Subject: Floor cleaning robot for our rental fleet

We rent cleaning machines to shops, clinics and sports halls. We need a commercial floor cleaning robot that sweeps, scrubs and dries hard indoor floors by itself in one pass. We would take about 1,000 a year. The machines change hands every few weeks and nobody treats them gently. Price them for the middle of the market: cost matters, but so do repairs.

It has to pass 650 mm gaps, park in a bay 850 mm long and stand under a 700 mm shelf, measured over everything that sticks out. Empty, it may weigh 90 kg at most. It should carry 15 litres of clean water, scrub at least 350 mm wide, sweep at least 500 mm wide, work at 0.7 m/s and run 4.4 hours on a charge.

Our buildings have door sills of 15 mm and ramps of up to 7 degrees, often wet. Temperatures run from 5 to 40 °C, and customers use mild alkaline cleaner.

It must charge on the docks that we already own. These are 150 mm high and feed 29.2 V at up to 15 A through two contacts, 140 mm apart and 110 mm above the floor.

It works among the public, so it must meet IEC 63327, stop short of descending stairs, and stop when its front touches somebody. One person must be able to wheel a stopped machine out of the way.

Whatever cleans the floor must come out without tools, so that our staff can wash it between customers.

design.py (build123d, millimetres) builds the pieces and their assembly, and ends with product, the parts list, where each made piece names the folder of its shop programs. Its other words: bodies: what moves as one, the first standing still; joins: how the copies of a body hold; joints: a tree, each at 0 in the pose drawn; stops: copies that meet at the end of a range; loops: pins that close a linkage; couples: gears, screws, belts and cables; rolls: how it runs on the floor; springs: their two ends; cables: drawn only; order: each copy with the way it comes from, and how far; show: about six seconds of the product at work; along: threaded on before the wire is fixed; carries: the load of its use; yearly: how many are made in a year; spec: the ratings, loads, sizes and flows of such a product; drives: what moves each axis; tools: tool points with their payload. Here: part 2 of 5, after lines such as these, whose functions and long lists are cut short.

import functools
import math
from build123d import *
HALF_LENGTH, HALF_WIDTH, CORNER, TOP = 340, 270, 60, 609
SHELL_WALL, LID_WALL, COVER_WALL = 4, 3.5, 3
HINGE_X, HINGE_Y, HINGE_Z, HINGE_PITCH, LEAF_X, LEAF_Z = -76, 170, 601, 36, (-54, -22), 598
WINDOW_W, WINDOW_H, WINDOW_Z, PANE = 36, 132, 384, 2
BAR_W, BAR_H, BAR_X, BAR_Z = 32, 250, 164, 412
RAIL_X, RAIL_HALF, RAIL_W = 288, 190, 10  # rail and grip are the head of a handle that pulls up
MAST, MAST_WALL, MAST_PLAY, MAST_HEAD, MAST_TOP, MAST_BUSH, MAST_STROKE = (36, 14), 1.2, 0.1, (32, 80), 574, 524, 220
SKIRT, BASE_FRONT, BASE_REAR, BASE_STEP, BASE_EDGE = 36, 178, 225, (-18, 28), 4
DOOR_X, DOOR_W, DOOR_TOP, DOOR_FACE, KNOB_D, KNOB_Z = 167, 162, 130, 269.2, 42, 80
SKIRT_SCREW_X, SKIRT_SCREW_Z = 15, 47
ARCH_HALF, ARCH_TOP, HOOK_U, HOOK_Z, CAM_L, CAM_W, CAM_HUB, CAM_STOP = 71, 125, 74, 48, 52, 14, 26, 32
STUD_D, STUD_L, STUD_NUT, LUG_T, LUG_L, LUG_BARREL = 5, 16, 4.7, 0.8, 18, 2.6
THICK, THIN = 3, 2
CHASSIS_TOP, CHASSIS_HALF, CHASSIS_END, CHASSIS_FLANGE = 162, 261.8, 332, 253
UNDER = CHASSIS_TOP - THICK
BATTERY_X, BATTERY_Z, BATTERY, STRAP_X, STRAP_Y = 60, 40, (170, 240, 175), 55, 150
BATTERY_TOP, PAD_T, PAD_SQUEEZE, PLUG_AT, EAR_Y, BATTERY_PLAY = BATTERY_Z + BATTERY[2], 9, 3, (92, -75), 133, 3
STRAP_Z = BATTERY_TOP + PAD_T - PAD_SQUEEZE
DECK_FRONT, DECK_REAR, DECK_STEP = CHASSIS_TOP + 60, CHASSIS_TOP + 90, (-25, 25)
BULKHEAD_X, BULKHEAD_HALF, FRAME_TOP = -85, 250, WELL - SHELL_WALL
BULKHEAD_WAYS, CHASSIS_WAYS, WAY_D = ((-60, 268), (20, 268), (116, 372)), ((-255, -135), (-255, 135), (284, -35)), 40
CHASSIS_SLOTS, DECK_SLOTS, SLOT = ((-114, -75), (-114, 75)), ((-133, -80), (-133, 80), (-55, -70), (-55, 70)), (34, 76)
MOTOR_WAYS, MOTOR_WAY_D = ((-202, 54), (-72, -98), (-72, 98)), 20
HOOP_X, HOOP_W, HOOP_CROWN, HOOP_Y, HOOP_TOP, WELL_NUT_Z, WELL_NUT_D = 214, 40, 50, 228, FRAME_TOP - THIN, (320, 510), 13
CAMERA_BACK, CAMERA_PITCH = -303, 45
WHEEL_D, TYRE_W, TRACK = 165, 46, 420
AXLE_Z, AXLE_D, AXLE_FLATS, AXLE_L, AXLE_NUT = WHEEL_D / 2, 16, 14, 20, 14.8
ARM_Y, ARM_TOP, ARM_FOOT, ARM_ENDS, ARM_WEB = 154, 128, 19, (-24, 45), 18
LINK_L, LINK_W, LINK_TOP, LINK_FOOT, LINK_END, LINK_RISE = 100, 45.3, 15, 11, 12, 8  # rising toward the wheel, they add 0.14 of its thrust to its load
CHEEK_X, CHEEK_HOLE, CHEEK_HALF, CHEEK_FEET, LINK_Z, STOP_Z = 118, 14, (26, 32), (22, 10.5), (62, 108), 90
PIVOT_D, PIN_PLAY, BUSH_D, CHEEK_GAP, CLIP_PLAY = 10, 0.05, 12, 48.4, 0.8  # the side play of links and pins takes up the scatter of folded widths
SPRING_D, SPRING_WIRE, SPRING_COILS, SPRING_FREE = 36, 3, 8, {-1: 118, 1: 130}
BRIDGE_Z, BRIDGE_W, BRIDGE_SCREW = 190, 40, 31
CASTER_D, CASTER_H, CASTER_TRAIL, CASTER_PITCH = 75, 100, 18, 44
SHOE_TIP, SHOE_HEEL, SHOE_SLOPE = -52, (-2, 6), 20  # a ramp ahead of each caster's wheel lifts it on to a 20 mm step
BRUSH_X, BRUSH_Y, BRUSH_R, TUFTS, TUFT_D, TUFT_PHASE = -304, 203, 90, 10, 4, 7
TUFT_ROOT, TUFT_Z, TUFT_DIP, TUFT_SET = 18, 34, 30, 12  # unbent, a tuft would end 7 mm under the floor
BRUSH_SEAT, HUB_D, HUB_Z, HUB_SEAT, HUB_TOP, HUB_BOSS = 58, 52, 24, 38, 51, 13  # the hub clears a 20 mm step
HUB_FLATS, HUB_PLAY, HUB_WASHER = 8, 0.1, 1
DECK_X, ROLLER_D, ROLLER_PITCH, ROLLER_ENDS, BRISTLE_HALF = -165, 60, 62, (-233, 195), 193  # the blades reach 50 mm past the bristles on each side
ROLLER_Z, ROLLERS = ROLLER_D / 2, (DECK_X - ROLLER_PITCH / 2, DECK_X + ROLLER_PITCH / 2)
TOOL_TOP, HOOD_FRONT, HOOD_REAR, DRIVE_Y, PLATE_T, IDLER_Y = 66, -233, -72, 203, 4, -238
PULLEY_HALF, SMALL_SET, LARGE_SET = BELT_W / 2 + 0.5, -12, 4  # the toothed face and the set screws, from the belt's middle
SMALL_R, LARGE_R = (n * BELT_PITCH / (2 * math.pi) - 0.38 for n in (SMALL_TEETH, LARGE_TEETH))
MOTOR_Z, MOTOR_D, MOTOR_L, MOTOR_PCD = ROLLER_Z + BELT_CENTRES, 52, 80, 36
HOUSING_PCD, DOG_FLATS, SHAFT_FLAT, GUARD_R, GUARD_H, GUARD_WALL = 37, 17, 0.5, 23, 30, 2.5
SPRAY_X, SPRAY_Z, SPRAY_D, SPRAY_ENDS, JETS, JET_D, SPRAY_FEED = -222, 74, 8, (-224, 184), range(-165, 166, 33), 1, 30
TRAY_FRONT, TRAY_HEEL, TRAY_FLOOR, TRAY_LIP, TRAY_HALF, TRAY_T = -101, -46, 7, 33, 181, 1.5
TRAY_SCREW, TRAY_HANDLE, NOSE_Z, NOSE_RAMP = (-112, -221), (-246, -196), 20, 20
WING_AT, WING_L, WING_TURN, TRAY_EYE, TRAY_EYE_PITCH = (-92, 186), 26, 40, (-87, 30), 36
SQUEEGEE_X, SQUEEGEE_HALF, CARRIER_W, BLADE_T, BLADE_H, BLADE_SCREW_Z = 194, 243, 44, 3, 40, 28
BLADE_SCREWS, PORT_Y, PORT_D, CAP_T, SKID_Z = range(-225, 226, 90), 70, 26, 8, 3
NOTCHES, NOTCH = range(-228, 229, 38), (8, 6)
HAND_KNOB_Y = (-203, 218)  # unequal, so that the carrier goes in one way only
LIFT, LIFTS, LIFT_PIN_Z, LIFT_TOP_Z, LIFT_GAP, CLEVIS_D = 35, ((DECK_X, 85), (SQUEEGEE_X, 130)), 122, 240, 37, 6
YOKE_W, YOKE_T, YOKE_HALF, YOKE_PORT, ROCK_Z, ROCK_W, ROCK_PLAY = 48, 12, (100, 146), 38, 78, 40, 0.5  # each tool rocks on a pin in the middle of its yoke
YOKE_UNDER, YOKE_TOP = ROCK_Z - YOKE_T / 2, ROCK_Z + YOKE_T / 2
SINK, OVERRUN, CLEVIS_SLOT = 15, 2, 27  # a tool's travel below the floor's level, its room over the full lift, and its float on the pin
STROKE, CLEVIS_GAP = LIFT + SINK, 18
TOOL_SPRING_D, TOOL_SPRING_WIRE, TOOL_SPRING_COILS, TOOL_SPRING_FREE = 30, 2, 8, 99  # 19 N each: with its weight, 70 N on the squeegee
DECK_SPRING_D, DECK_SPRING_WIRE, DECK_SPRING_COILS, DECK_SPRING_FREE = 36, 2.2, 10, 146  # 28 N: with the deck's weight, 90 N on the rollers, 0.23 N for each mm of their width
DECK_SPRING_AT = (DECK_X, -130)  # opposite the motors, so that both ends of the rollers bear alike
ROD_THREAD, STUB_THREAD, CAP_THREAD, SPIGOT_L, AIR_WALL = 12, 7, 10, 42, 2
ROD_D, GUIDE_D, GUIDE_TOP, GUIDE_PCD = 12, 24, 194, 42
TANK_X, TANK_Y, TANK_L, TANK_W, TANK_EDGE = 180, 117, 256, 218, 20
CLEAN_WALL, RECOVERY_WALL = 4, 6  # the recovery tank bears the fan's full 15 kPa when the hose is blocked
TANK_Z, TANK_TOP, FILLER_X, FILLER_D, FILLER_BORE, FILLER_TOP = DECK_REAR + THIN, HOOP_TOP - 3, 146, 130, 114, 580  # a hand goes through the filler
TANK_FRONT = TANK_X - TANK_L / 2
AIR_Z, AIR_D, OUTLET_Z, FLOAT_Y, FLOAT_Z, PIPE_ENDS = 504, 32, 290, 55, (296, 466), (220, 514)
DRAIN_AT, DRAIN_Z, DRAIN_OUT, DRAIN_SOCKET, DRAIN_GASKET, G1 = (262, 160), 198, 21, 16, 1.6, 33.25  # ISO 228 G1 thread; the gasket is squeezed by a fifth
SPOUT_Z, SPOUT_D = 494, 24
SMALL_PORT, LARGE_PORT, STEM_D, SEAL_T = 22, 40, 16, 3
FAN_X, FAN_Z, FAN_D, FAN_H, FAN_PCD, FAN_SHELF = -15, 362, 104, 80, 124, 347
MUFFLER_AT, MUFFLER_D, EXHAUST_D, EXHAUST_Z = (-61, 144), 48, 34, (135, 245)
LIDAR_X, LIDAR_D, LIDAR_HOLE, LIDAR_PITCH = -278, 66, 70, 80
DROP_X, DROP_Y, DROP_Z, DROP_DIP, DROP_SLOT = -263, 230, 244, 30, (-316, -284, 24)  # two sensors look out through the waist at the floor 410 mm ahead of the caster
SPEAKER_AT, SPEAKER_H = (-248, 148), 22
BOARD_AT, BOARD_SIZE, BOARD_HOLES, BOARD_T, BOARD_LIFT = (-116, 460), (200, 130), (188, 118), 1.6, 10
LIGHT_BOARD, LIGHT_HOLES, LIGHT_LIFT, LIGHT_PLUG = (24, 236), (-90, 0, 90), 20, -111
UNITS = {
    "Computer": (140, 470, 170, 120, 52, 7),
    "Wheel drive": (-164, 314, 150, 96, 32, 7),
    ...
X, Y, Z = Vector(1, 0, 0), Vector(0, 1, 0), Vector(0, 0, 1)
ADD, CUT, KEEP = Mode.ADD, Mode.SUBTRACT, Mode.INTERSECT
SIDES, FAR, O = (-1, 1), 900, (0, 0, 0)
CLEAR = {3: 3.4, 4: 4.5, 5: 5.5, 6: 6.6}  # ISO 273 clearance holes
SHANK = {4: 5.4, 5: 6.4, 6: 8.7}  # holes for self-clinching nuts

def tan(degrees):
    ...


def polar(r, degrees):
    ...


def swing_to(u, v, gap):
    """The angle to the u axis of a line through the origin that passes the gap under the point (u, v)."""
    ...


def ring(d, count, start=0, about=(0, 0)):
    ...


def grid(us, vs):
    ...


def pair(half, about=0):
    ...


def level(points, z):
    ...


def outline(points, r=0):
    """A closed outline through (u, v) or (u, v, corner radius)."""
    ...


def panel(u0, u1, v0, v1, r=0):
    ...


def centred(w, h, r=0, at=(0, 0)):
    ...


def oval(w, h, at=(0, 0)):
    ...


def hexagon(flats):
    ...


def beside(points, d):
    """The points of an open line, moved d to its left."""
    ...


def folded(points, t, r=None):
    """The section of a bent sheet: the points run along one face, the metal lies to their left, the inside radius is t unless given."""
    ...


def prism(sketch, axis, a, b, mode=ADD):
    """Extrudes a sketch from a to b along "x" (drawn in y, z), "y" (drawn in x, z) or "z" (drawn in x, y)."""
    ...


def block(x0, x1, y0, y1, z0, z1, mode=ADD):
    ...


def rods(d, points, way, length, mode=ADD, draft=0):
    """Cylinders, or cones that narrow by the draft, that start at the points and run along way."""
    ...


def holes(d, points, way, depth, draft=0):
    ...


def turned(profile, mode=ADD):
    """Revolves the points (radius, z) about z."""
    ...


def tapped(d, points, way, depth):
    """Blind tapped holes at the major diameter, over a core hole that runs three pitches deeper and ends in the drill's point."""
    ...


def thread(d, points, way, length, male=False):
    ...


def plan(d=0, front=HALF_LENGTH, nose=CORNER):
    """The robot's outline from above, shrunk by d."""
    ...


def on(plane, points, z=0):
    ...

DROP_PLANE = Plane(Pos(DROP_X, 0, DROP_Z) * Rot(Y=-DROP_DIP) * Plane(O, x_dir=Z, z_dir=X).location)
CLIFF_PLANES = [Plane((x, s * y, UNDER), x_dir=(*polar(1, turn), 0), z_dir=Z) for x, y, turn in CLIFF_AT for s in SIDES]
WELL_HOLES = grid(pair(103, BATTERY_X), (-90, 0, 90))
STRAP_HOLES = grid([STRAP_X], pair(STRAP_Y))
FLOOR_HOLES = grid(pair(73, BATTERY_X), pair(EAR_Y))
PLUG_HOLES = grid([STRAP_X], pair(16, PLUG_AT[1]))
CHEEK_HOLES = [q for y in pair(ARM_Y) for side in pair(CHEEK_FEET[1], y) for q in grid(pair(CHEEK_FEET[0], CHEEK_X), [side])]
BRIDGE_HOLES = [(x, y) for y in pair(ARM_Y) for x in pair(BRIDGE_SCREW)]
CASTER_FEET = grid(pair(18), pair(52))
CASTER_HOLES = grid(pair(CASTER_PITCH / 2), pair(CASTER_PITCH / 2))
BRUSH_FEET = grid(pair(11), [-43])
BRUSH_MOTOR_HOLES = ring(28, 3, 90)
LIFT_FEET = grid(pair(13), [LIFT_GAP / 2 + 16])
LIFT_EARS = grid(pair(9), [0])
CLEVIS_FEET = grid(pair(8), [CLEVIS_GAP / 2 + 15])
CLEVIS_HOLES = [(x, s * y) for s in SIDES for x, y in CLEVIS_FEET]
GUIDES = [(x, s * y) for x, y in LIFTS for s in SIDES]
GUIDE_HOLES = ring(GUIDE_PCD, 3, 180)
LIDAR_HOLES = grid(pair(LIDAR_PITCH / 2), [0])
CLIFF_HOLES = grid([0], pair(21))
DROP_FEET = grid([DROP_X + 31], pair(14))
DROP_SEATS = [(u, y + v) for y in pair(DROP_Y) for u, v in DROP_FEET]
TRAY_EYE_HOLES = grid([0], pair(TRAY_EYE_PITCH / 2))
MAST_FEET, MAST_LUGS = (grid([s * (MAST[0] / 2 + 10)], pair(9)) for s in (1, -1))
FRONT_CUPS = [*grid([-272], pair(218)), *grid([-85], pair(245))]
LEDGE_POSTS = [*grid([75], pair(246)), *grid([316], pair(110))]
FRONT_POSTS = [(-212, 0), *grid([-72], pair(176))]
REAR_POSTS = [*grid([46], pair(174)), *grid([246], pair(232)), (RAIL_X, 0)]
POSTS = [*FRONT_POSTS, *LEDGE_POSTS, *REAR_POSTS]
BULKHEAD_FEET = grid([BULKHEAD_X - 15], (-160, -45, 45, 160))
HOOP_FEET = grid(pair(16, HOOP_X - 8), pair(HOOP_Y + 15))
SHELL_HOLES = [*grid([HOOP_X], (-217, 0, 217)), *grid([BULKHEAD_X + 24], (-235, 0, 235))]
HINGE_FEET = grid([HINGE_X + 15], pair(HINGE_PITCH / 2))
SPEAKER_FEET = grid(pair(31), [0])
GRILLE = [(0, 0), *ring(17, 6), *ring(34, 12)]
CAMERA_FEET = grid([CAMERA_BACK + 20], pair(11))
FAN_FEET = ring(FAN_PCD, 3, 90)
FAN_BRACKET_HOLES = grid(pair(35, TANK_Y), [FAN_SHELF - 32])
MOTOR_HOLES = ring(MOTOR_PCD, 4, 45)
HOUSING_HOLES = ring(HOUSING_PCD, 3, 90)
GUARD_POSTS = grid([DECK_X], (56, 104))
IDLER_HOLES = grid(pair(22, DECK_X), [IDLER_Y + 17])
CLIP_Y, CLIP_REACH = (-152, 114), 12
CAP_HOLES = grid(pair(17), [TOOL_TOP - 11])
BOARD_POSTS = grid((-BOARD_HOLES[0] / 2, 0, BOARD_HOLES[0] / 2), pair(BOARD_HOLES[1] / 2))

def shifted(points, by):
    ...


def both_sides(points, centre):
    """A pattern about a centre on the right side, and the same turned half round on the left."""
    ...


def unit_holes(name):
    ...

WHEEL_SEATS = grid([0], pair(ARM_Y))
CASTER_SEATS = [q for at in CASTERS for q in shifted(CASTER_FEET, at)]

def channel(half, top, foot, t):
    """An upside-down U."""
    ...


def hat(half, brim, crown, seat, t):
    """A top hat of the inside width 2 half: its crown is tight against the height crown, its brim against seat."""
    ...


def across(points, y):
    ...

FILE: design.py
def make_chassis():
    with BuildPart() as p:
        prism(channel(CHASSIS_HALF, CHASSIS_TOP, SKIRT + 2, THICK), "x", *pair(CHASSIS_FLANGE))
        prism(channel(CHASSIS_END, CHASSIS_TOP, CHASSIS_TOP - 25, THICK), "y", *pair(200))
        prism(centred(646, 504, 30), "z", UNDER, CHASSIS_TOP)
        for x in pair(DOOR_X):  # arches behind the doors: rollers, tray, belt guard and squeegee come out through them
            prism(panel(*pair(ARCH_HALF, x), 0, ARCH_TOP, 6), "y", -FAR, FAR, CUT)
            prism(panel(*pair(HOOK_U + 3, x), HOOK_Z, HOOK_Z + 16, 1.5), "y", -FAR, FAR, CUT)  # notches for the door's hooks
        windows = [
            (BATTERY_X, 0, *[v + 2 * BATTERY_PLAY for v in BATTERY[:2]]),
            *[(0, y, 124, TYRE_W + 8) for y in pair(TRACK / 2)],
            *[(x + 13, 0, 68, LIFT_GAP + 2) for x, _ in LIFTS],
            *[(*at, *SLOT) for at in CHASSIS_SLOTS],
        ]
        for x, y, w, h in windows:
            prism(centred(w, h, 6, (x, y)), "z", UNDER, CHASSIS_TOP, CUT)
        patterns = [
            (50, [(SQUEEGEE_X, PORT_Y)]),
            (LIDAR_D + 1, [(LIDAR_X, 0)]),
            (SPRING_D + 6, WHEEL_SEATS),
            (WAY_D, [*CHASSIS_WAYS, MUFFLER_AT]),
            (GUIDE_D + 0.4, GUIDES),
            (MOTOR_WAY_D, MOTOR_WAYS),
            (CLEAR[6], [*CHEEK_HOLES, *POSTS]),
            (CLEAR[5], WELL_HOLES),
            (SHANK[6], [DECK_SPRING_AT]),
            (SHANK[5], [*STRAP_HOLES, *BRIDGE_HOLES, *CASTER_SEATS, *FRONT_CUPS, *both_sides(BRUSH_FEET, (BRUSH_X, BRUSH_Y)), *[q for x, _ in LIFTS for q in both_sides(LIFT_FEET, (x, 0))]]),
            (SHANK[4], [q for at in GUIDES for q in shifted(GUIDE_HOLES, at)]),
            (3, [*shifted(LIDAR_HOLES, (LIDAR_X, 0)), *[(v.X, v.Y) for q in CLIFF_PLANES for v in on(q, CLIFF_HOLES)]]),
        ]
        for d, points in patterns:
            holes(d, level(points, UNDER), Z, THICK)
        holes(7.1, [(SKIRT_SCREW_X, -FAR, SKIRT_SCREW_Z)], Y, 2 * FAR)
    return p.part


def make_battery_wall():
    """Two hang from the chassis; the floor is screwed to their ears, so the battery drops out between them."""
    half, ear = (v / 2 + BATTERY_PLAY for v in BATTERY[:2])
    with BuildPart() as p:
        prism(folded([(half + 26, UNDER), (half, UNDER), (half, BATTERY_Z + THIN), (half - 26, BATTERY_Z + THIN)], THIN), "y", *pair(EAR_Y + 10))
        prism(panel(*pair(ear), 0, BATTERY_Z + 6, 1), "x", -FAR, FAR, CUT)
        for s in SIDES:
            prism(panel(*sorted((s * (ear - 5), s * FAR)), BATTERY_Z + 14, FAR, 3), "x", -FAR, FAR, CUT)
        holes(SHANK[5], level(shifted([*WELL_HOLES, *FLOOR_HOLES], (-BATTERY_X, 0)), 0), Z, FAR)
    return p.part


def make_battery_floor():
    with BuildPart() as p:
        prism(centred(BATTERY[0] + 8, 2 * EAR_Y + 20, 6, (BATTERY_X, 0)), "z", BATTERY_Z - THICK, BATTERY_Z)
        holes(CLEAR[5], level(FLOOR_HOLES, BATTERY_Z), -Z, THICK)
        holes(10, level(grid(pair(60, BATTERY_X), pair(90)), BATTERY_Z), -Z, THICK)  # drains
    return p.part


def make_battery_pad():
    with BuildPart() as p:  # squeezed by a third
        prism(centred(28, 90, 4), "z", -PAD_T, 0)
    return p.part


def make_battery_strap():
    with BuildPart() as p:
        prism(hat(STRAP_Y - 15, STRAP_Y + 10, STRAP_Z, CHASSIS_TOP, THICK), "x", *pair(15, STRAP_X))
        reversed_plug = 2 * BATTERY_X - PLUG_AT[0], -PLUG_AT[1]  # this ear stops a battery that is turned end for end
        prism(panel(reversed_plug[0] - 10, STRAP_X, *pair(20, reversed_plug[1]), 4), "z", STRAP_Z, STRAP_Z + THICK)
        holes(CLEAR[5], level(STRAP_HOLES, CHASSIS_TOP), Z, THICK)
        holes(SHANK[4], level(PLUG_HOLES, STRAP_Z), Z, THICK)
    return p.part


def make_caster_bracket():
    with BuildPart() as p:
        prism(hat(36, 63, CASTER_H + THICK, UNDER, THICK), "x", *pair(30))
        holes(SHANK[5], level(CASTER_HOLES, CASTER_H), Z, THICK)
        holes(CLEAR[5], level(CASTER_FEET, UNDER), -Z, THICK)
    return p.part


def make_brush_bracket():
    with BuildPart() as p:
        prism(folded([(-54, UNDER - THICK), (-29, UNDER - THICK), (-29, BRUSH_SEAT - THICK), (22, BRUSH_SEAT - THICK)], THICK), "x", *pair(20))
        holes(CLEAR[5], level(BRUSH_FEET, UNDER), -Z, THICK)
        holes(12.4, [(0, 0, BRUSH_SEAT)], -Z, THICK)
        holes(CLEAR[3], level(BRUSH_MOTOR_HOLES, BRUSH_SEAT), -Z, THICK)
    return p.part


# ---------------------------------------------------------------- wheel arms and side brushes
def axle_section(play=0):
    with BuildSketch() as s:
        Circle((AXLE_D + play) / 2)
        Rectangle(2 * AXLE_D, AXLE_FLATS + play, mode=KEEP)
    return s.sketch


# The pins in the cheeks, those in the arm, and the stop pin: it lies between the links and ends their swing both ways.
LINK_X, STOP_X, PIN_R = CHEEK_X + CHEEK_HOLE, CHEEK_X - CHEEK_HOLE, (PIVOT_D - PIN_PLAY) / 2
CHEEK_PINS = grid([LINK_X], LINK_Z)
ARM_PINS = shifted(CHEEK_PINS, polar(LINK_L, 180 - LINK_RISE))
ARM_HALF = CHEEK_GAP / 2 + THICK
# 21 mm of droop keep the wheels down at the foot of an 8 degree ramp; they rise 11 mm
ARM_SWING = [round(swing_to(LINK_X - STOP_X, STOP_Z - z, gap) - LINK_RISE, 2) for z, gap in ((LINK_Z[1], -LINK_FOOT - PIN_R), (LINK_Z[0], LINK_TOP + PIN_R))]


def make_right_wheel_arm():
    """Carries the axle, and stays upright as the wheel rises and falls."""
    (front, back), top, ear = ARM_ENDS, ARM_TOP - AXLE_Z, ARM_PINS[1][1] + LINK_END - AXLE_Z
    relief = [(ARM_WEB + THICK, ear, 6), (ARM_WEB + THICK, top - 3 * THICK, 1.4), (ARM_WEB, top - 3 * THICK, 1.4)]
    with BuildPart() as p:
        prism(channel(ARM_HALF, top, -ARM_FOOT, THICK), "x", front, ARM_WEB)
        for s in SIDES:
            block(ARM_WEB, back, s * (ARM_HALF - THICK), s * ARM_HALF, -ARM_FOOT, ear)
        prism(outline([(front, -ARM_FOOT, 10), (back, -ARM_FOOT, 10), (back, ear, 10), *relief, (ARM_WEB, FAR), (front, FAR)]), "y", -FAR, FAR, KEEP)
        prism(axle_section(0.2), "y", 0, FAR, CUT)
        prism(panel(-FAR, ARM_WEB, -FAR, 18, 10), "y", 0, -FAR, CUT)  # room for the axle's nut and lead
        holes(PIVOT_D, across(shifted(ARM_PINS, (0, -AXLE_Z)), -FAR), Y, 2 * FAR)
        holes(SHANK[6], [(0, 0, top)], -Z, THICK)
    return p.part


def make_left_wheel_arm():
    with BuildPart() as p:
        add(mirror(make_right_wheel_arm(), Plane.XZ, mode=Mode.PRIVATE))
    return p.part


def make_wheel_link():
    ends = -LINK_L - LINK_END, LINK_END
    with BuildPart() as p:
        prism(channel(LINK_W / 2, LINK_TOP, -LINK_FOOT, THICK), "x", *ends)
        prism(panel(*ends, -LINK_FOOT, FAR, 8), "y", -FAR, FAR, KEEP)
        holes(BUSH_D, across(grid((-LINK_L, 0), [0]), -FAR), Y, 2 * FAR)
    return p.part


def make_arm_cheek():
    """It has its holes on both hands, so that one piece serves all four places."""
    (narrow, wide), foot = CHEEK_HALF, LINK_Z[0] - LINK_END
    half = [(narrow, foot, 10), (narrow, STOP_Z, 10), (wide, UNDER - 20, 10), (wide, FAR, 0)]
    with BuildPart() as p:
        prism(folded([(ARM_HALF, foot), (ARM_HALF, UNDER), (1, UNDER)], THICK), "x", *pair(wide))
        prism(outline([*half, *[(-u, *rest) for u, *rest in reversed(half)]]), "y", -FAR, FAR, KEEP)
        holes(PIVOT_D + 0.2, across(grid(pair(CHEEK_HOLE), (*LINK_Z, STOP_Z)), 0), Y, FAR)
        holes(SHANK[6], level(grid(pair(CHEEK_FEET[0]), [CHEEK_FEET[1]]), UNDER), -Z, THICK)
    return p.part


def make_spring_bridge():
    """The upper seat of a wheel's spring."""
    with BuildPart() as p:
        prism(hat(BRIDGE_W / 2, BRIDGE_SCREW + 8, BRIDGE_Z, CHASSIS_TOP, THIN), "y", *pair(BRIDGE_W / 2))
        holes(CLEAR[5], level(grid(pair(BRIDGE_SCREW), [0]), CHASSIS_TOP), Z, THIN)
        holes(SHANK[6], [(0, 0, BRIDGE_Z)], Z, THIN)
    return p.part


def pin_profile(d, grip, groove, width):
    """A headed pin with a DIN 6799 groove; its head bears on z = 0."""
    r, head, end = (d - PIN_PLAY) / 2, d / 2 + 2.5, grip + width + 2.5
    return [(0, -2), (head, -2), (head, 0), (r, 0), (r, grip), (groove / 2, grip), (groove / 2, grip + width), (r, grip + width), (r, end - 0.8), (r - 0.8, end), (0, end)]


PIVOT_GRIP, ROCK_GRIP = (gap + 2 * THICK + CLIP_PLAY for gap in (CHEEK_GAP, YOKE_W + 2 * ROCK_PLAY))
CLEVIS_GRIP = CLEVIS_GAP + 2 * THIN + 0.4
PIVOT_PIN = pin_profile(PIVOT_D, PIVOT_GRIP, 8, 1.05)


def make_pivot_pin():
    with BuildPart() as p:
        turned(PIVOT_PIN)
    return p.part


def coil(d, wire, length):
    with BuildPart() as p:
        rods(d, [O], Z, length)
        holes(d - 2 * wire, [O], Z, length)
    return p.part


def make_left_wheel_spring():
    return coil(SPRING_D, SPRING_WIRE, BRIDGE_Z - ARM_TOP)


def make_right_wheel_spring():
    return coil(SPRING_D, SPRING_WIRE, BRIDGE_Z - ARM_TOP)


TUFT_ANGLES = [360 * (k + 0.25) / TUFTS for k in range(TUFTS)]
TUFT_PLANES = [Plane((*polar(TUFT_ROOT, a), TUFT_Z), z_dir=(*polar(1, a), -tan(TUFT_DIP))) for a in TUFT_ANGLES]
HUB_RIM = HUB_D / 2 + (HUB_SEAT - HUB_Z) * tan(TUFT_DIP)
BRUSH_HUB = [(HUB_FLATS / 2, HUB_SEAT), (TUFT_ROOT, HUB_SEAT), (TUFT_ROOT, HUB_Z), (HUB_D / 2, HUB_Z), (HUB_RIM, HUB_SEAT), (HUB_RIM, HUB_SEAT + 4), (HUB_BOSS, HUB_SEAT + 4), (HUB_BOSS, HUB_TOP - 1), (HUB_BOSS - 1, HUB_TOP), (HUB_FLATS / 2, HUB_TOP)]


def make_brush_hub():
    """A hexagon drives it; with its thumb screw out, it drops 13 mm and is free."""
    with BuildPart() as p:
        turned(BRUSH_HUB)
        for plane in TUFT_PLANES:
            holes(TUFT_D, [plane.offset(-1.5).origin], plane.z_dir, 20)
        prism(hexagon(HUB_FLATS + HUB_PLAY), "z", HUB_SEAT, HUB_TOP, CUT)
    return p.part


# ---------------------------------------------------------------- lifts
GUIDE_FOOT, GUIDE_RIM = YOKE_TOP + LIFT + OVERRUN, GUIDE_PCD / 2 + 5
GUIDE_BUSH = [(ROD_D / 2, GUIDE_FOOT), (GUIDE_D / 2 - 1, GUIDE_FOOT), (GUIDE_D / 2, GUIDE_FOOT + 1), (GUIDE_D / 2, CHASSIS_TOP), (GUIDE_RIM, CHASSIS_TOP), (GUIDE_RIM, CHASSIS_TOP + 5), (GUIDE_D / 2, CHASSIS_TOP + 5), (GUIDE_D / 2, GUIDE_TOP), (ROD_D / 2, GUIDE_TOP)]
ROD_R, ROD_L = ROD_D / 2 - 0.05, GUIDE_TOP - YOKE_TOP + SINK
GUIDE_ROD = [(0, 0), (ROD_R - 0.6, 0), (ROD_R, 0.6), (ROD_R, ROD_L), (8, ROD_L), (8, ROD_L + 4), (0, ROD_L + 4)]


def make_guide_bush():
    with BuildPart() as p:
        turned(GUIDE_BUSH)
        holes(CLEAR[4], level(GUIDE_HOLES, CHASSIS_TOP), Z, 5)
    return p.part


def make_guide_rod():
    with BuildPart() as p:
        turned(GUIDE_ROD)
        tapped(6, [O], Z, ROD_THREAD)
    return p.part


def make_tool_spring():
    return coil(TOOL_SPRING_D, TOOL_SPRING_WIRE, UNDER - YOKE_TOP)


def make_deck_spring():
    return coil(DECK_SPRING_D, DECK_SPRING_WIRE, UNDER - TOOL_TOP)


def yoke(n):
    """Ties a lift's two rods together; its tool hangs on the pin through its middle."""
    with BuildPart() as p:
        block(*pair(YOKE_W / 2), *pair(YOKE_HALF[n]), YOKE_UNDER, YOKE_TOP)
        holes(CLEVIS_D, [(-YOKE_W / 2, 0, ROCK_Z)], X, YOKE_W)
        holes(CLEAR[6], level(grid([0], pair(LIFTS[n][1])), YOKE_TOP), -Z, YOKE_T)
        holes(5, level(CLEVIS_HOLES, YOKE_TOP), -Z, YOKE_T)
    return p.part


def make_deck_yoke():
    return yoke(0)


def make_squeegee_yoke():
    with BuildPart() as p:
        add(yoke(1))
        holes(YOKE_PORT, [(0, PORT_Y, YOKE_TOP)], -Z, YOKE_T)
    return p.part


def make_rock_bracket():
    out, top = YOKE_W / 2 + ROCK_PLAY + THICK, ROCK_Z + 10
    with BuildPart() as p:
        prism(folded([(-out, top), (-out, TOOL_TOP), (out, TOOL_TOP), (out, top)], THICK), "y", *pair(ROCK_W / 2))
        prism(panel(*pair(ROCK_W / 2), -FAR, top, 6), "x", -FAR, FAR, KEEP)
        holes(CLEVIS_D, [(-FAR, 0, ROCK_Z)], X, 2 * FAR)
    return p.part


# The deck rocks until its hood meets the head of a rod's screw, the squeegee until its holder meets an end of the yoke.
ROCK = [round(swing_to(y, z - ROCK_Z, TOOL_TOP - ROCK_Z), 2) for y, z in ((LIFTS[0][1] + 2.1, YOKE_UNDER - 3.3), (YOKE_HALF[1], YOKE_UNDER))]


def make_lift_cheek():
    ear = LIFT_TOP_Z - CHASSIS_TOP
    with BuildPart() as p:
        prism(folded([(LIFT_GAP / 2, ear + 9), (LIFT_GAP / 2, 0), (LIFT_GAP / 2 + 26, 0)], THICK), "x", *pair(21))
        prism(outline([(-21, -1), (21, -1), (21, 24), (17, ear + 9, 6), (-17, ear + 9, 6), (-21, 24)]), "y", 0, FAR, KEEP)
        holes(CLEAR[5], across(shifted(LIFT_EARS, (0, ear)), 0), Y, FAR)
        holes(CLEAR[5], level(LIFT_FEET, 0), Z, THICK)
    return p.part


def make_lift_clevis():
    """One of the two angles beside an actuator's rod; they rise through the chassis between its cheeks."""
    pin, inside = LIFT_PIN_Z - YOKE_TOP, CLEVIS_GAP / 2
    with BuildPart() as p:
        prism(folded([(inside, pin + 8), (inside, 0), (inside + 23, 0)], THIN), "x", *pair(15))
        prism(panel(*pair(15), -FAR, pin + 8, 6), "y", -FAR, FAR, KEEP)
        prism(oval(CLEVIS_D + 0.2, CLEVIS_D + 0.2 + CLEVIS_SLOT, (0, pin - 0.12 - CLEVIS_SLOT / 2)), "y", -FAR, FAR, CUT)  # the tool hangs on the pin, or floats under it
        holes(CLEAR[5], level(CLEVIS_FEET, 0), Z, THIN)
    return p.part


def make_clevis_pin(grip):
    with BuildPart() as p:
        turned(pin_profile(CLEVIS_D, grip, 5, 0.75))
    return p.part


# ---------------------------------------------------------------- roller deck
PLATE_FACE = DRIVE_Y + PLATE_T
GUARD_FACE = PLATE_FACE + GUARD_H + GUARD_WALL
FLAP_W, FLAP_Z, FLAP_T = 104, (2, 24), 3
BEARING_HOUSING = [(11.5, -10), (13.5, -10), (14, -9.5), (14, -PLATE_T - 4), (23, -PLATE_T - 4), (23, -PLATE_T), (14, -PLATE_T), (14, 10), (13.5, 10.5), (9, 10.5), (9, 8), (10.997, 8), (10.997, -9.5)]  # K7 seat
DRIVE_DOG = [(0, -24), (7.5, -24), (10, -21.5), (10, -6.5), (6, -6.5), (6, 0), (4.005, 0), (4.005, 14), (3.99, 14.5), (3.99, 33.5), (3.5, 34), (0, 34)]  # m5 seat
DOG_FLAT_Z = 27
IDLER_STUB = [(0, 0), (6, 0), (6, 7), (3.98, 7), (3.98, 15), (3, 16), (0, 16)]

def make_hood():
    edge, (x, y) = IDLER_Y + 4, TRAY_SCREW
    with BuildPart() as p:
        prism(folded([(HOOD_REAR, TRAY_LIP + 2), (HOOD_REAR, TOOL_TOP), (HOOD_FRONT, TOOL_TOP), (HOOD_FRONT, 20)], THIN), "y", edge, DRIVE_Y)
        for s in SIDES:  # room for the wheels
            prism(panel(TRAY_FRONT + 4, FAR, *sorted((s * (TRAY_HALF + 3), s * FAR)), 16), "z", 0, FAR, CUT)
        for s in SIDES:  # and for the side brushes, when the deck sinks
            prism(panel(*sorted((s * (BRUSH_Y - 60), s * FAR)), 0, ROLLER_Z, 4), "x", -FAR, DECK_X, CUT)
        slot = [(8, edge - 1, 0), (CLEAR[4] / 2, y - 5, 0), (CLEAR[4] / 2, y + CLEAR[4] / 2, 2)]  # flared, for the tray's thumb screw
        prism(outline([*[(x + u, *rest) for u, *rest in slot], *[(x - u, *rest) for u, *rest in reversed(slot)]]), "z", TOOL_TOP - THIN, TOOL_TOP, CUT)
        clinched = [*IDLER_HOLES, *grid([SPRAY_X + CLIP_REACH], CLIP_Y), *shifted(TRAY_EYE_HOLES, TRAY_EYE)]
        for d, points in ((6, grid([SPRAY_X], JETS)), (10, [TRAY_EYE]), (SHANK[6], [DECK_SPRING_AT]), (SHANK[4], clinched)):
            holes(d, level(points, TOOL_TOP), -Z, THIN)
    return p.part


def make_hood_wing():
    """Turns what the end of a roller throws into the tray."""
    with BuildPart() as p:
        prism(outline([(-WING_L / 2, TOOL_TOP - THIN), (-WING_L / 2, TRAY_LIP + 2, 3), (WING_L / 2, TRAY_LIP + 2, 3), (WING_L / 2, TOOL_TOP - THIN)]), "y", *pair(THIN / 2))
    return p.part


def make_drive_plate():
    """When the deck is raised, its top edge meets the chassis before the motors do."""
    near, low, top = ROLLER_PITCH / 2 + GUARD_R, ROLLER_Z - GUARD_R, MOTOR_Z + MOTOR_D / 2 + 1.5
    side = lambda s, wide, heel: [(DECK_X + s * u, *rest) for u, *rest in ((near - 16, low, 20), (wide, heel, 6), (wide, TOOL_TOP + 6, 6), (near, top, 12))]
    vee = [(TRAY_T / 2 + 0.3, NOSE_Z, 0), (TRAY_T / 2 + 0.3, NOSE_Z + 2, 0), (7, NOSE_Z + 7, 2), (7, TRAY_LIP + 3, 2)]  # takes the tray's nose and centres it
    with BuildPart() as p:
        prism(outline([*side(1, near + 23, NOSE_Z - 8), *reversed(side(-1, near + 15, ROLLER_Z - 10))]), "y", DRIVE_Y, PLATE_FACE)
        prism(outline([(TRAY_FRONT + TRAY_T / 2 + s * u, *rest) for s in SIDES for u, *rest in vee[::s]]), "y", DRIVE_Y, PLATE_FACE, CUT)
        for x in ROLLERS:
            holes(28.2, [(x, DRIVE_Y, ROLLER_Z)], Y, PLATE_T)
            holes(4, across(shifted(HOUSING_HOLES, (x, ROLLER_Z)), DRIVE_Y), Y, PLATE_T)
            for d, at in ((22.4, (0, 0)), *[(CLEAR[4], q) for q in MOTOR_HOLES]):  # slots to tension the belt
                prism(oval(d, d + 2, (x + at[0], MOTOR_Z + at[1])), "y", DRIVE_Y, PLATE_FACE, CUT)
        holes(4, across(GUARD_POSTS, DRIVE_Y), Y, PLATE_T)
    return p.part


def make_idler_plate():
    out, top, ends = IDLER_Y - THICK, TOOL_TOP + THICK, (DECK_X - 60, ROLLERS[1] + 13)
    with BuildPart() as p:
        prism(folded([(IDLER_Y + 28, top), (out, top), (out, 12)], THICK), "x", *ends)
        prism(panel(*ends, 12, FAR, 8), "y", -FAR, FAR, KEEP)
        prism(panel(-FAR, SPRAY_X + 14, TOOL_TOP - 10, FAR, 3), "y", -FAR, FAR, CUT)  # room for the spray bar's elbow
        holes(CLEAR[4], across(grid(ROLLERS, [ROLLER_Z]), out), Y, THICK)
        holes(CLEAR[4], level(IDLER_HOLES, top), -Z, THICK)
    return p.part


def make_bearing_housing():
    with BuildPart() as p:  # the bore takes two 608 bearings and a 12 x 22 seal
        turned(BEARING_HOUSING)
        holes(CLEAR[4], level(HOUSING_HOLES, -PLATE_T), -Z, 4)
    return p.part


def make_drive_dog():
    with BuildPart() as p:
        turned(DRIVE_DOG)
        prism(hexagon(DOG_FLATS), "z", -FAR, FAR, KEEP)
        block(-5, 5, -5, SHAFT_FLAT - 4, DOG_FLAT_Z, FAR, CUT)  # for the pulley's set screw
    return p.part


def make_idler_stub():
    with BuildPart() as p:
        turned(IDLER_STUB)
        tapped(4, [O], Z, STUB_THREAD)
    return p.part


def guard_form(inset=0):
    def section(y):
        d = inset + (y - PLATE_FACE) * tan(1)
        u, low, top = ROLLER_PITCH / 2 + GUARD_R - d, ROLLER_Z - GUARD_R + d, MOTOR_Z + 23 - d
        return Plane.XZ.offset(-y) * outline([(DECK_X - u, low, GUARD_R - d), (DECK_X + u, low, GUARD_R - d), (DECK_X + u, top, 12 - d), (DECK_X - u, top, 12 - d)])

    with BuildPart() as p:
        loft([section(PLATE_FACE), section(GUARD_FACE - inset)], ruled=True)
        fillet(p.faces().sort_by(Axis.Y)[-1].edges(), 3.5 - inset)
    return p.part


def make_belt_guard():
    with BuildPart() as p:
        add(guard_form())
        add(guard_form(GUARD_WALL), mode=CUT)
        holes(CLEAR[4], across(GUARD_POSTS, GUARD_FACE), -Y, GUARD_WALL)
    return p.part


def make_side_flap():
    with BuildPart() as p:
        prism(panel(*pair(FLAP_W / 2), *FLAP_Z, 3), "y", 0, FLAP_T)
    return p.part


def make_spray_bar():
    with BuildPart() as p:
        rods(SPRAY_D, [(0, SPRAY_ENDS[0], 0)], Y, SPRAY_ENDS[1] - SPRAY_ENDS[0])
        holes(SPRAY_D - 2, [(0, SPRAY_ENDS[0], 0)], Y, SPRAY_ENDS[1] - SPRAY_ENDS[0])
        holes(JET_D, level(grid([0], JETS), 0), -Z, 5)
    return p.part


# The tray's back leans away from the tyre and its rim lies under the skirt, so that it slides out through the left door with the rollers in place.
TRAY_FLANGE = TOOL_TOP - THIN - TRAY_T
TRAY_BIN = [(TRAY_FRONT, TRAY_LIP), (TRAY_FRONT, TRAY_FLOOR), (TRAY_HEEL, TRAY_FLOOR), (TRAY_HEEL - (TRAY_LIP - TRAY_FLOOR), TRAY_LIP)]


def make_debris_tray():
    """Its front wall runs on at both ends: into a ramped nose that finds the drive plate, and into a handle that is screwed to the hood."""
    (end, flange), tip, foot = TRAY_HANDLE, PLATE_FACE + NOSE_RAMP, TRAY_FLOOR + 7
    nose = [(TRAY_HALF, 0), (TRAY_HALF, NOSE_Z), (PLATE_FACE, NOSE_Z), (tip, TRAY_LIP - 2), (tip, TRAY_LIP)]
    handle = [(flange, TRAY_LIP, 4), (flange, TOOL_TOP), (end, TOOL_TOP), (end, foot, 6), (-TRAY_HALF, foot), (-TRAY_HALF, 0)]
    with BuildPart() as p:
        prism(folded([(TRAY_SCREW[0] - 7.5, TRAY_FLANGE), (TRAY_FRONT, TRAY_FLANGE), *TRAY_BIN[1:]], TRAY_T), "y", end, tip)
        prism(outline([*nose, *handle]), "x", -FAR, FAR, KEEP)
        for s in SIDES:
            block(TRAY_FRONT + TRAY_T, FAR, s * TRAY_HALF, s * FAR, 0, FAR, CUT)
        holes(22, [(TRAY_FRONT, end + 17, TRAY_LIP + 7)], X, TRAY_T)  # for a finger
        holes(SHANK[4], [(*TRAY_SCREW, TRAY_FLANGE)], Z, TRAY_T)
        holes(3, level(grid([TRAY_FRONT + 20], range(-150, 151, 50)), TRAY_FLOOR), Z, TRAY_T)  # water runs out ahead of the squeegee
    return p.part


def make_tray_end():
    inside = beside(TRAY_BIN, TRAY_T)
    with BuildPart() as p:
        prism(outline([(u, v, TRAY_T if turn else 0) for u, v, turn in inside]), "y", 0, TRAY_T)
    return p.part


CARRIER_TOP, CARRIER_ROOF, CARRIER_FOOT, CARRIER_WALL, STRIP_T, GASKET_T = TOOL_TOP - THIN - 4, 9, 14, 6, 1.5, 6


# The carrier's floor keeps the channel between the blades low, so that the air runs at 10 m/s and takes the water along.
CARRIER_FLOOR, PORT_SEAT = 4, PORT_D + 2 * AIR_WALL + 0.2
CARRIER_VOID = (*pair(CARRIER_W / 2 - CARRIER_WALL), CARRIER_FOOT + CARRIER_FLOOR, CARRIER_TOP - CARRIER_ROOF)


def carrier_section():
    w, rail = CARRIER_W / 2, TOOL_TOP - THIN
    half = [(w, CARRIER_FOOT), (w, CARRIER_TOP), (w - 1.5, rail), (w - 4, rail), (w - 4, CARRIER_TOP)]
    return [*half, *[(-u, v) for u, v in reversed(half)]]


def make_squeegee_holder():
    with BuildPart() as p:
        prism(channel(CARRIER_W / 2 + 0.5 + THIN, TOOL_TOP, BLADE_H + 8, THIN), "y", *pair(SQUEEGEE_HALF - 11))
        for d, points in ((PORT_D + 2, [(0, PORT_Y)]), (14, grid([0], pair(LIFTS[1][1]))), (CLEAR[6], grid([0], HAND_KNOB_Y))):
            holes(d, level(points, TOOL_TOP), -Z, THIN)
    return p.part


def make_hose_spigot():
    with BuildPart() as p:
        rods(AIR_D, [O], Z, SPIGOT_L)
        holes(AIR_D - 2 * AIR_WALL, [O], Z, SPIGOT_L)
    return p.part


def make_squeegee_carrier():
    with BuildPart() as p:
        prism(outline(carrier_section()), "y", *pair(SQUEEGEE_HALF))
        prism(panel(*CARRIER_VOID), "y", *pair(SQUEEGEE_HALF), CUT)
        holes(PORT_SEAT, [(0, PORT_Y, CARRIER_TOP)], -Z, CARRIER_TOP)
        holes(6, level(grid([0], HAND_KNOB_Y), CARRIER_TOP), -Z, CARRIER_ROOF)
        holes(4, [(-CARRIER_W, y, BLADE_SCREW_Z) for y in BLADE_SCREWS], X, 2 * CARRIER_W)
        for s in SIDES:
            tapped(4, across(CAP_HOLES, s * SQUEEGEE_HALF), Y * -s, CAP_THREAD)
    return p.part


def make_port_tube():
    with BuildPart() as p:
        rods(PORT_D + 2 * AIR_WALL, [O], Z, CARRIER_TOP - CARRIER_FOOT)
        holes(PORT_D, [O], Z, CARRIER_TOP - CARRIER_FOOT)
    return p.part


def make_rear_blade():
    with BuildPart() as p:
        prism(panel(*pair(SQUEEGEE_HALF), 0, BLADE_H), "x", 0, BLADE_T)
        holes(CLEAR[4], [(0, y, BLADE_SCREW_Z) for y in BLADE_SCREWS], X, BLADE_T)
    return p.part


def make_front_blade():
    with BuildPart() as p:
        add(make_rear_blade())
        for y in NOTCHES:  # they let the water in, right out to the ends
            prism(centred(NOTCH[0], 2 * NOTCH[1], 2, (y, 0)), "x", 0, BLADE_T, CUT)
    return p.part


def make_blade_strip():
    with BuildPart() as p:
        prism(centred(2 * SQUEEGEE_HALF - 4, 20, 3, (0, BLADE_SCREW_Z)), "x", 0, STRIP_T)
        holes(CLEAR[4], [(0, y, BLADE_SCREW_Z) for y in BLADE_SCREWS], X, STRIP_T)
    return p.part


def make_squeegee_cap():
    """Shuts the channel's end, and runs on the floor as a skid that sets how far the blades bend."""
    with BuildPart() as p:
        prism(outline([(-26, 12), (-12, SKID_Z), (36, SKID_Z), (36, 34), (24, CARRIER_TOP + 2), (-26, CARRIER_TOP + 2)], 4), "y", 0, CAP_T)
        holes(CLEAR[4], across(CAP_HOLES, 0), Y, CAP_T)
    return p.part


def make_port_gasket():
    with BuildPart() as p:  # squeezed by a third
        prism(centred(CARRIER_W - 8.5, 52, 5), "z", -GASKET_T, 0)
        holes(PORT_D, [O], -Z, GASKET_T)
    return p.part


# ---------------------------------------------------------------- upper frame and tanks
def make_upper_deck():
    x = HALF_LENGTH - SHELL_WALL - 1.5
    with BuildPart() as p:
        prism(folded([(-x, DECK_FRONT), (DECK_STEP[0], DECK_FRONT), (DECK_STEP[1], DECK_REAR), (x, DECK_REAR)], THIN), "y", -FAR, FAR)
        prism(plan(HALF_LENGTH - x), "z", 0, FAR, KEEP)
        for u, v, w, h in ((DECK_X + 11, 0, 78, 56), *[(*at, *SLOT) for at in DECK_SLOTS]):
            prism(centred(w, h, 6, (u, v)), "z", 0, FAR, CUT)
        for y in pair(DROP_Y):
            prism(panel(*DROP_SLOT[:2], *pair(DROP_SLOT[2] / 2, y), 6), "z", 0, FAR, CUT)
        patterns = [
            (60, [(SQUEEGEE_X, PORT_Y)]),
            (LARGE_PORT + 12, [DRAIN_AT]),
            (WAY_D, [MUFFLER_AT]),
            (19, GUIDES[:2]),  # the deck's rods rise through them
            (CLEAR[6], [*FRONT_POSTS, *REAR_POSTS]),
            (14, LEDGE_POSTS),  # over the rear cover's screws
            (SHANK[5], [*BULKHEAD_FEET, *HOOP_FEET, *shifted(MAST_FEET, (RAIL_X, 0))]),
            (6, shifted(GRILLE, SPEAKER_AT)),  # the speaker sounds down into the waist
            (SHANK[4], [*CAMERA_FEET, *DROP_SEATS, *shifted(SPEAKER_FEET, SPEAKER_AT)]),
        ]
        for d, points in patterns:
            holes(d, level(points, 0), Z, FAR)
    return p.part


def make_bulkhead():
    foot = DECK_FRONT + 2 * THIN
    front = lambda points: [(BULKHEAD_X, y, z) for y, z in points]
    with BuildPart() as p:
        prism(folded([(BULKHEAD_X + 40, FRAME_TOP), (BULKHEAD_X, FRAME_TOP), (BULKHEAD_X, foot), (BULKHEAD_X - 25, foot)], THIN), "y", *pair(BULKHEAD_HALF))
        holes(CLEAR[5], level(BULKHEAD_FEET, foot), -Z, THIN)
        holes(SHANK[5], level(SHELL_HOLES[3:], FRAME_TOP), -Z, THIN)
        holes(12, level(shifted(FAN_FEET[1:2], (FAN_X, TANK_Y)), FRAME_TOP), -Z, THIN)  # for the driver of the fan's front screw
        holes(SHANK[4], level([q for y in pair(HINGE_Y) for q in shifted(HINGE_FEET, (0, y))], FRAME_TOP), -Z, THIN)
        holes(SHANK[4], front([q for name, unit in UNITS.items() for q in shifted(unit_holes(name), unit)]), X, THIN)
        holes(4.2, front(shifted(BOARD_POSTS, BOARD_AT)), X, THIN)
        holes(SHANK[5], front(FAN_BRACKET_HOLES), X, THIN)
        holes(WAY_D, front(BULKHEAD_WAYS), X, THIN)
    return p.part


def make_tank_hoop():
    with BuildPart() as p:
        prism(hat(HOOP_Y, HOOP_Y + 27, HOOP_TOP, TANK_Z, THIN), "x", BAR_X - 18, HOOP_X - HOOP_W / 2 + HOOP_CROWN)
        prism(panel(0, HOOP_X - HOOP_W / 2, HOOP_TOP - 16, FAR, 4), "y", -FAR, FAR, CUT)
        prism(panel(HOOP_X + HOOP_W / 2, FAR, 0, HOOP_TOP - 16, 4), "y", -FAR, FAR, CUT)
        holes(FILLER_D + 12, level(grid([FILLER_X], pair(TANK_Y)), HOOP_TOP), Z, THIN)
        holes(CLEAR[5], level(HOOP_FEET, TANK_Z), Z, THIN)
        prism(panel(HOOP_X, RAIL_X - MAST[0] / 2 - 1, *pair(22), 4), "z", HOOP_TOP, HOOP_TOP + THIN)  # a tongue for the handle's mast
        holes(SHANK[5], level([*SHELL_HOLES[:3], *shifted(MAST_LUGS, (RAIL_X, 0))], HOOP_TOP), Z, THIN)
        for z in WELL_NUT_Z:  # slots take up the tanks' shrinkage
            prism(oval(CLEAR[6], CLEAR[6] + 5, (HOOP_X, z)), "y", -FAR, FAR, CUT)
        holes(4.2, [(BAR_X, -FAR, BAR_Z + z) for z in LIGHT_HOLES], Y, 2 * FAR)
    return p.part


def make_fan_bracket():
    back = BULKHEAD_X + THIN
    with BuildPart() as p:
        prism(folded([(FAN_X + 62, FAN_SHELF), (back, FAN_SHELF), (back, FAN_SHELF - 44)], THICK), "y", TANK_Y - 44, TANK_Y + 72)
        holes(62, [(FAN_X, TANK_Y, FAN_SHELF)], -Z, THICK)
        holes(SHANK[4], level(shifted(FAN_FEET, (FAN_X, TANK_Y)), FAN_SHELF), -Z, THICK)
        holes(CLEAR[5], [(back, y, z) for y, z in FAN_BRACKET_HOLES], X, THICK)
    return p.part


def make_camera_bracket():
    foot = DECK_FRONT + THIN
    with BuildPart() as p:
        prism(folded([(CAMERA_BACK, WINDOW_Z + 35), (CAMERA_BACK, foot), (CAMERA_BACK + 32, foot)], THICK), "y", *pair(20))
        holes(CLEAR[4], level(CAMERA_FEET, foot), Z, THICK)
        holes(CLEAR[3], [(CAMERA_BACK, 0, z) for z in pair(CAMERA_PITCH / 2, WINDOW_Z)], X, THICK)
    return p.part


def make_drop_bracket():
    foot, top = DECK_FRONT + THIN, on(DROP_PLANE, [(10, 0)])[0]
    with BuildPart() as p:
        prism(folded([(top.X, top.Z), (DROP_X + (DROP_Z - foot) * tan(DROP_DIP), foot), (DROP_FEET[0][0] + 8, foot)], THICK), "y", *pair(27))
        holes(CLEAR[4], level(DROP_FEET, foot), Z, THICK)
        holes(3, on(DROP_PLANE, CLIFF_HOLES), DROP_PLANE.z_dir, THICK)
    return p.part


@functools.cache
def tank_form(inset=0):
    """Both tanks come from one mould."""
    with BuildPart() as p:
        block(*pair(TANK_L / 2 - inset, TANK_X), *pair(TANK_W / 2 - inset), TANK_Z + inset, TANK_TOP - inset)
        fillet(p.edges(), TANK_EDGE - inset)
        rods(FILLER_D - 2 * inset, [(FILLER_X, 0, TANK_TOP - inset)], Z, FILLER_TOP - TANK_TOP)
        fillet(p.edges().filter_by(lambda e: e.is_closed and e.length > FILLER_D).sort_by(Axis.Z)[0], 8 + inset)
        fillet(p.faces().sort_by(Axis.Z)[-1].edges(), 7 - inset)
    return p.part


# Ports cut after moulding: diameter, mouth, way in
FILLER = (FILLER_BORE, (FILLER_X, 0, FILLER_TOP), -Z)
WELL_NUTS = {s: [(WELL_NUT_D, (HOOP_X, s * TANK_W / 2, z), Y * -s) for z in WELL_NUT_Z] for s in SIDES}
CLEAN_PORTS = [FILLER, (SMALL_PORT, (TANK_FRONT, 0, OUTLET_Z), X), (SMALL_PORT, (TANK_FRONT, TANK_Y - FLOAT_Y, FLOAT_Z[0]), X), *WELL_NUTS[-1]]
RECOVERY_PORTS = [FILLER, (LARGE_PORT, (TANK_FRONT, 0, AIR_Z), X), (SMALL_PORT, (TANK_FRONT, FLOAT_Y - TANK_Y, FLOAT_Z[1]), X), (LARGE_PORT, (SQUEEGEE_X, PORT_Y - TANK_Y, TANK_Z), Z), (LARGE_PORT, (DRAIN_AT[0], DRAIN_AT[1] - TANK_Y, TANK_Z), Z), *WELL_NUTS[1]]


def tank(ports, t):
    with BuildPart() as p:
        add(tank_form())
        add(tank_form(t), mode=CUT)
        for d, mouth, way in ports:
            holes(d, [mouth], way, t + 2)
    return p.part


def make_clean_tank():
    return tank(CLEAN_PORTS, CLEAN_WALL)


def make_recovery_tank():
    return tank(RECOVERY_PORTS, RECOVERY_WALL)


def make_standpipe():
    with BuildPart() as p:
        rods(AIR_D, [O], Z, PIPE_ENDS[1] - PIPE_ENDS[0])
        holes(AIR_D - 2 * AIR_WALL, [O], Z, PIPE_ENDS[1] - PIPE_ENDS[0])
        holes(SPOUT_D, [(0, 0, SPOUT_Z - PIPE_ENDS[0])], X, AIR_D)  # the top is plugged: the water leaves away from the air's way out
    return p.part


def make_controller_board():
    with BuildPart() as p:
        prism(centred(*BOARD_SIZE), "z", 0, BOARD_T)
        holes(3.2, level(BOARD_POSTS, 0), Z, BOARD_T)
    return p.part


def make_light_board():
    with BuildPart() as p:
        prism(centred(*LIGHT_BOARD), "z", 0, BOARD_T)
        holes(3.2, level(grid([0], LIGHT_HOLES), 0), Z, BOARD_T)
    return p.part


def sleeve(outside, bore, a, b):
    with BuildPart() as p:
        rods(outside, [(0, 0, a)], Z, b - a)
        holes(bore, [(0, 0, a)], Z, b - a)
    return p.part


def revolved(profile):
    with BuildPart() as p:
        turned(profile)
    return p.part


def make_screw(d, length):
    """ISO 7380 button head."""
    head, high, key = {3: (5.7, 1.65, 2), 4: (7.6, 2.2, 2.5), 5: (9.5, 2.75, 3), 6: (10.5, 3.3, 4)}[d]
    with BuildPart() as p:
        turned([(0, -length), (0.38 * d, -length), (d / 2, 0.12 * d - length), (d / 2, 0), (head / 2, 0), (head / 2, 0.15 * high), (0.45 * head, 0.4 * high), (0.2 * head, high), (0, high)])
        prism(hexagon(key), "z", 0.4 * high, high, CUT)
    return p.part


def make_tapping_screw(length):
    with BuildPart() as p:
        turned([(0, -length), (0.35, -length), (1.75, 2.8 - length), (1.75, 0), (3.3, 0), (3.3, 1.7), (2.25, 2.9), (0, 2.9)])
        for w, h in ((3.4, 0.8), (0.8, 3.4)):
            prism(centred(w, h), "z", 1.4, 3, CUT)
    return p.part


def make_set_screw(d, length):
    with BuildPart() as p:
        turned([(0, -length), (0.38 * d, -length), (d / 2, 0.12 * d - length), (d / 2, 0), (0, 0)])
        prism(hexagon(d / 2), "z", -0.39 * length, 0, CUT)
    return p.part


def make_thumb_screw(d, length, head, high):
    with BuildPart() as p:
        turned([(0, -length), (d / 2, -length), (d / 2, 0), (d, 0), (d, high / 2), (head / 2, high / 2), (head / 2, high, 1.5), (0, high)])
        holes(head / 5, level(ring(head * 1.08, 8), high / 2), Z, high)
    return p.part


def make_stud():
    r = STUD_D / 2
    return revolved([(0, 0), (r, 0), (r, STUD_L - 0.6), (r - 0.6, STUD_L), (0, STUD_L)])


def make_o_ring(bore, cord):
    with BuildPart() as p:
        Torus((bore + cord) / 2, cord / 2)
    return p.part


def make_nut(d, flats, high):
    with BuildPart() as p:
        prism(hexagon(flats), "z", 0, high)
        holes(d, [O], Z, high)
    return p.part


def make_spacer(d, flats, length):
    """Hexagon spacer with a stud below and a tapped hole above."""
    with BuildPart() as p:
        prism(hexagon(flats), "z", 0, length)
        rods(d, [O], -Z, d + 2)
        holes(d, [(0, 0, length)], -Z, 2.5 * d)
    return p.part


def make_post(length):
    """Hexagon spacer, tapped M6 at both ends."""
    with BuildPart() as p:
        prism(hexagon(10), "z", 0, length)
        holes(6, [O], Z, 12)
        holes(6, [(0, 0, length)], -Z, 12)
    return p.part


def post_threads(length):
    return [*thread(6, [O], Z, 12), *thread(6, [(0, 0, length)], -Z, 12)]


def make_clinch_nut(d):
    outside, high = {4: (7.9, 2), 5: (8.7, 2), 6: (11, 4)}[d]
    return revolved([(d / 2, -0.9), (SHANK[d] / 2, -0.9), (SHANK[d] / 2, 0), (outside / 2, 0), (outside / 2, high), (d / 2, high)])


def spacer_threads(d, length):
    return [*thread(d, [O], -Z, d + 2, True), *thread(d, [(0, 0, length)], -Z, 2.5 * d)]


def make_e_clip(groove, outside, t):
    """DIN 6799, open toward +x."""
    with BuildPart() as p:
        add(sleeve(outside, groove, 0, t))
        prism(outline([(0, -0.41 * groove), (0.3 * groove, -0.41 * groove), (outside, -0.7 * groove), (outside, 0.7 * groove), (0.3 * groove, 0.41 * groove), (0, 0.41 * groove)]), "z", 0, t, CUT)
    return p.part


def make_pivot_bush():
    return revolved([(PIVOT_D / 2, -4), (BUSH_D / 2 + 0.02, -4), (BUSH_D / 2 + 0.02, 0), (9, 0), (9, 1), (PIVOT_D / 2, 1)])


def make_buffer():
    return revolved([(0, -8), (3, -8), (3, 0), (13, 0), (13, 10), (9, 17, 2), (0, 17)])


AXLE_SEAT = ARM_Y + ARM_HALF - TRACK / 2


def make_hub_motor_stator():
    with BuildPart() as p:
        turned([(0, AXLE_SEAT), (12, AXLE_SEAT), (12, -17), (8.5, -17), (8.5, -12), (52, -12), (52, 12), (8.5, 12), (8.5, 19), (0, 19)])
        prism(axle_section(), "z", AXLE_SEAT - AXLE_L, AXLE_SEAT)
        holes(9, [(0, 0, AXLE_SEAT - AXLE_L)], Z, AXLE_L + 4)
    return p.part


def make_hub_motor_rotor():
    w = TYRE_W / 2
    with BuildPart() as p:
        turned([(12.05, -w), (65, -w), (65, w), (58, w), (54, w - 3), (24, w - 3), (20, w), (0, w), (0, 19.1), (8.55, 19.1), (8.55, 14), (53, 14), (53, -16), (12.05, -16)])
        holes(6, level(ring(122, 6), w), -Z, 2)
    return p.part


def make_tyre():
    w, r = TYRE_W / 2, WHEEL_D / 2
    grooves = [q for z in (-8, 8) for q in ((r, z - 1.5), (r - 2, z - 1), (r - 2, z + 1), (r, z + 1.5))]
    with BuildPart() as p:
        turned([(65, -w), (r, -w, 7), *grooves, (r, w, 7), (65, w)])
        for s in SIDES:  # cross grooves drain the shoulders
            with BuildSketch(Plane.XY.offset(s * 8)):
                with PolarLocations(r, 24, 7.5):
                    Rectangle(3, 2)
            extrude(amount=s * w, mode=CUT)
    return p.part


def make_caster_plate():
    with BuildPart() as p:
        prism(centred(60, 60, 6), "z", CASTER_H - 2.5, CASTER_H)
        turned([(0, 80), (9, 80), (9, 83.9), (5, 83.9), (5, 90), (22, 90), (22, CASTER_H - 2.5), (0, CASTER_H - 2.5)])
        holes(CLEAR[5], level(CASTER_HOLES, CASTER_H), -Z, 2.5)
    return p.part


def make_caster_fork():
    axle, toe = CASTER_D / 2, SHOE_HEEL[1] + (SHOE_HEEL[0] - SHOE_TIP) * tan(SHOE_SLOPE)
    shoe = [(-24, toe + 14, 8), (SHOE_TIP, toe + 6, 2), (SHOE_TIP, toe, 2), (*SHOE_HEEL, 4)]
    with BuildPart() as p:
        add(sleeve(48, 10.1, 84, 89.95))
        for s in SIDES:
            prism(outline([(-17, 85), *shoe, (CASTER_TRAIL + 10, axle - 9, 7), (17, 85)]), "y", s * 12, s * 15)
        rods(8, [(CASTER_TRAIL, -16, axle)], Y, 32)
    return p.part


def make_caster_wheel():
    return revolved([(4.05, -11.8), (10, -11.8), (10, -7), (28, -7), (28, -11), (CASTER_D / 2, -11, 5), (CASTER_D / 2, 11, 5), (28, 11), (28, 7), (10, 7), (10, 11.8), (4.05, 11.8)])


def make_brush_motor():
    with BuildPart() as p:
        turned([(5.03, -5), (6, -5), (6, 0), (18.5, 0), (18.5, 29), (17.5, 29), (17.5, 78, 2), (6, 78), (6, 81), (0, 81), (0, 20), (9, 20), (9, 12), (5.03, 12)])
        holes(3, level(BRUSH_MOTOR_HOLES, 0), Z, 7)
    return p.part


def make_brush_shaft():
    end, shoulder = HUB_SEAT - BRUSH_SEAT, HUB_TOP - BRUSH_SEAT
    with BuildPart() as p:
        turned([(0, shoulder), (4.98, shoulder), (4.98, 12.05), (8.8, 12.05), (8.8, 19.9), (0, 19.9)])
        prism(hexagon(HUB_FLATS), "z", end, shoulder)
        holes(4, [(0, 0, end)], Z, 10)
    return p.part


def make_tuft():
    root, way = Vector(TUFT_ROOT, 0, TUFT_Z), Vector(1, 0, -tan(TUFT_DIP)).normalized()
    with BuildPart() as p:
        with BuildLine():
            Line(root, root + way * TUFT_SET)
            TangentArc(root + way * TUFT_SET, (BRUSH_R, 0, TUFT_D / 2 - 0.1), tangent=way)
        with BuildSketch(Plane(root, z_dir=way)):
            Circle(TUFT_D / 2 - 0.05)
        sweep()
    return p.part


def make_roller_motor():
    with BuildPart() as p:
        turned([(2.53, 2), (11, 2), (11, 0), (MOTOR_D / 2, 0), (MOTOR_D / 2, -MOTOR_L, 2), (0, -MOTOR_L), (0, -70), (12.5, -70), (12.5, -12), (2.53, -12)])
        holes(4, level(MOTOR_HOLES, 0), -Z, 9)
    return p.part


def make_roller_rotor():
    with BuildPart() as p:
        turned([(0, -69.9), (12, -69.9), (12, -12.1), (2.5, -12.1), (2.5, 26), (0, 26)])
        block(-3, 3, 2.5 - SHAFT_FLAT, 3, 8, 26, CUT)
    return p.part


def make_small_pulley():
    face, flange, hub = PULLEY_HALF, PULLEY_HALF + 1, SMALL_SET - 3
    with BuildPart() as p:
        turned([(2.5, hub), (6.5, hub), (6.5, -flange), (7.5, -flange), (7.5, -face), (SMALL_R, -face), (SMALL_R, face), (7.5, face), (7.5, flange), (2.5, flange)])
        holes(3, [(0, 0, SMALL_SET)], X, 7)
    return p.part


def make_large_pulley():
    face, boss = PULLEY_HALF, PULLEY_HALF + 4
    with BuildPart() as p:
        turned([(4, -boss), (6, -boss), (6, -face), (LARGE_R, -face), (LARGE_R, face), (4, face)])
        holes(4, [(0, 0, LARGE_SET)], X, LARGE_R + 1)
    return p.part
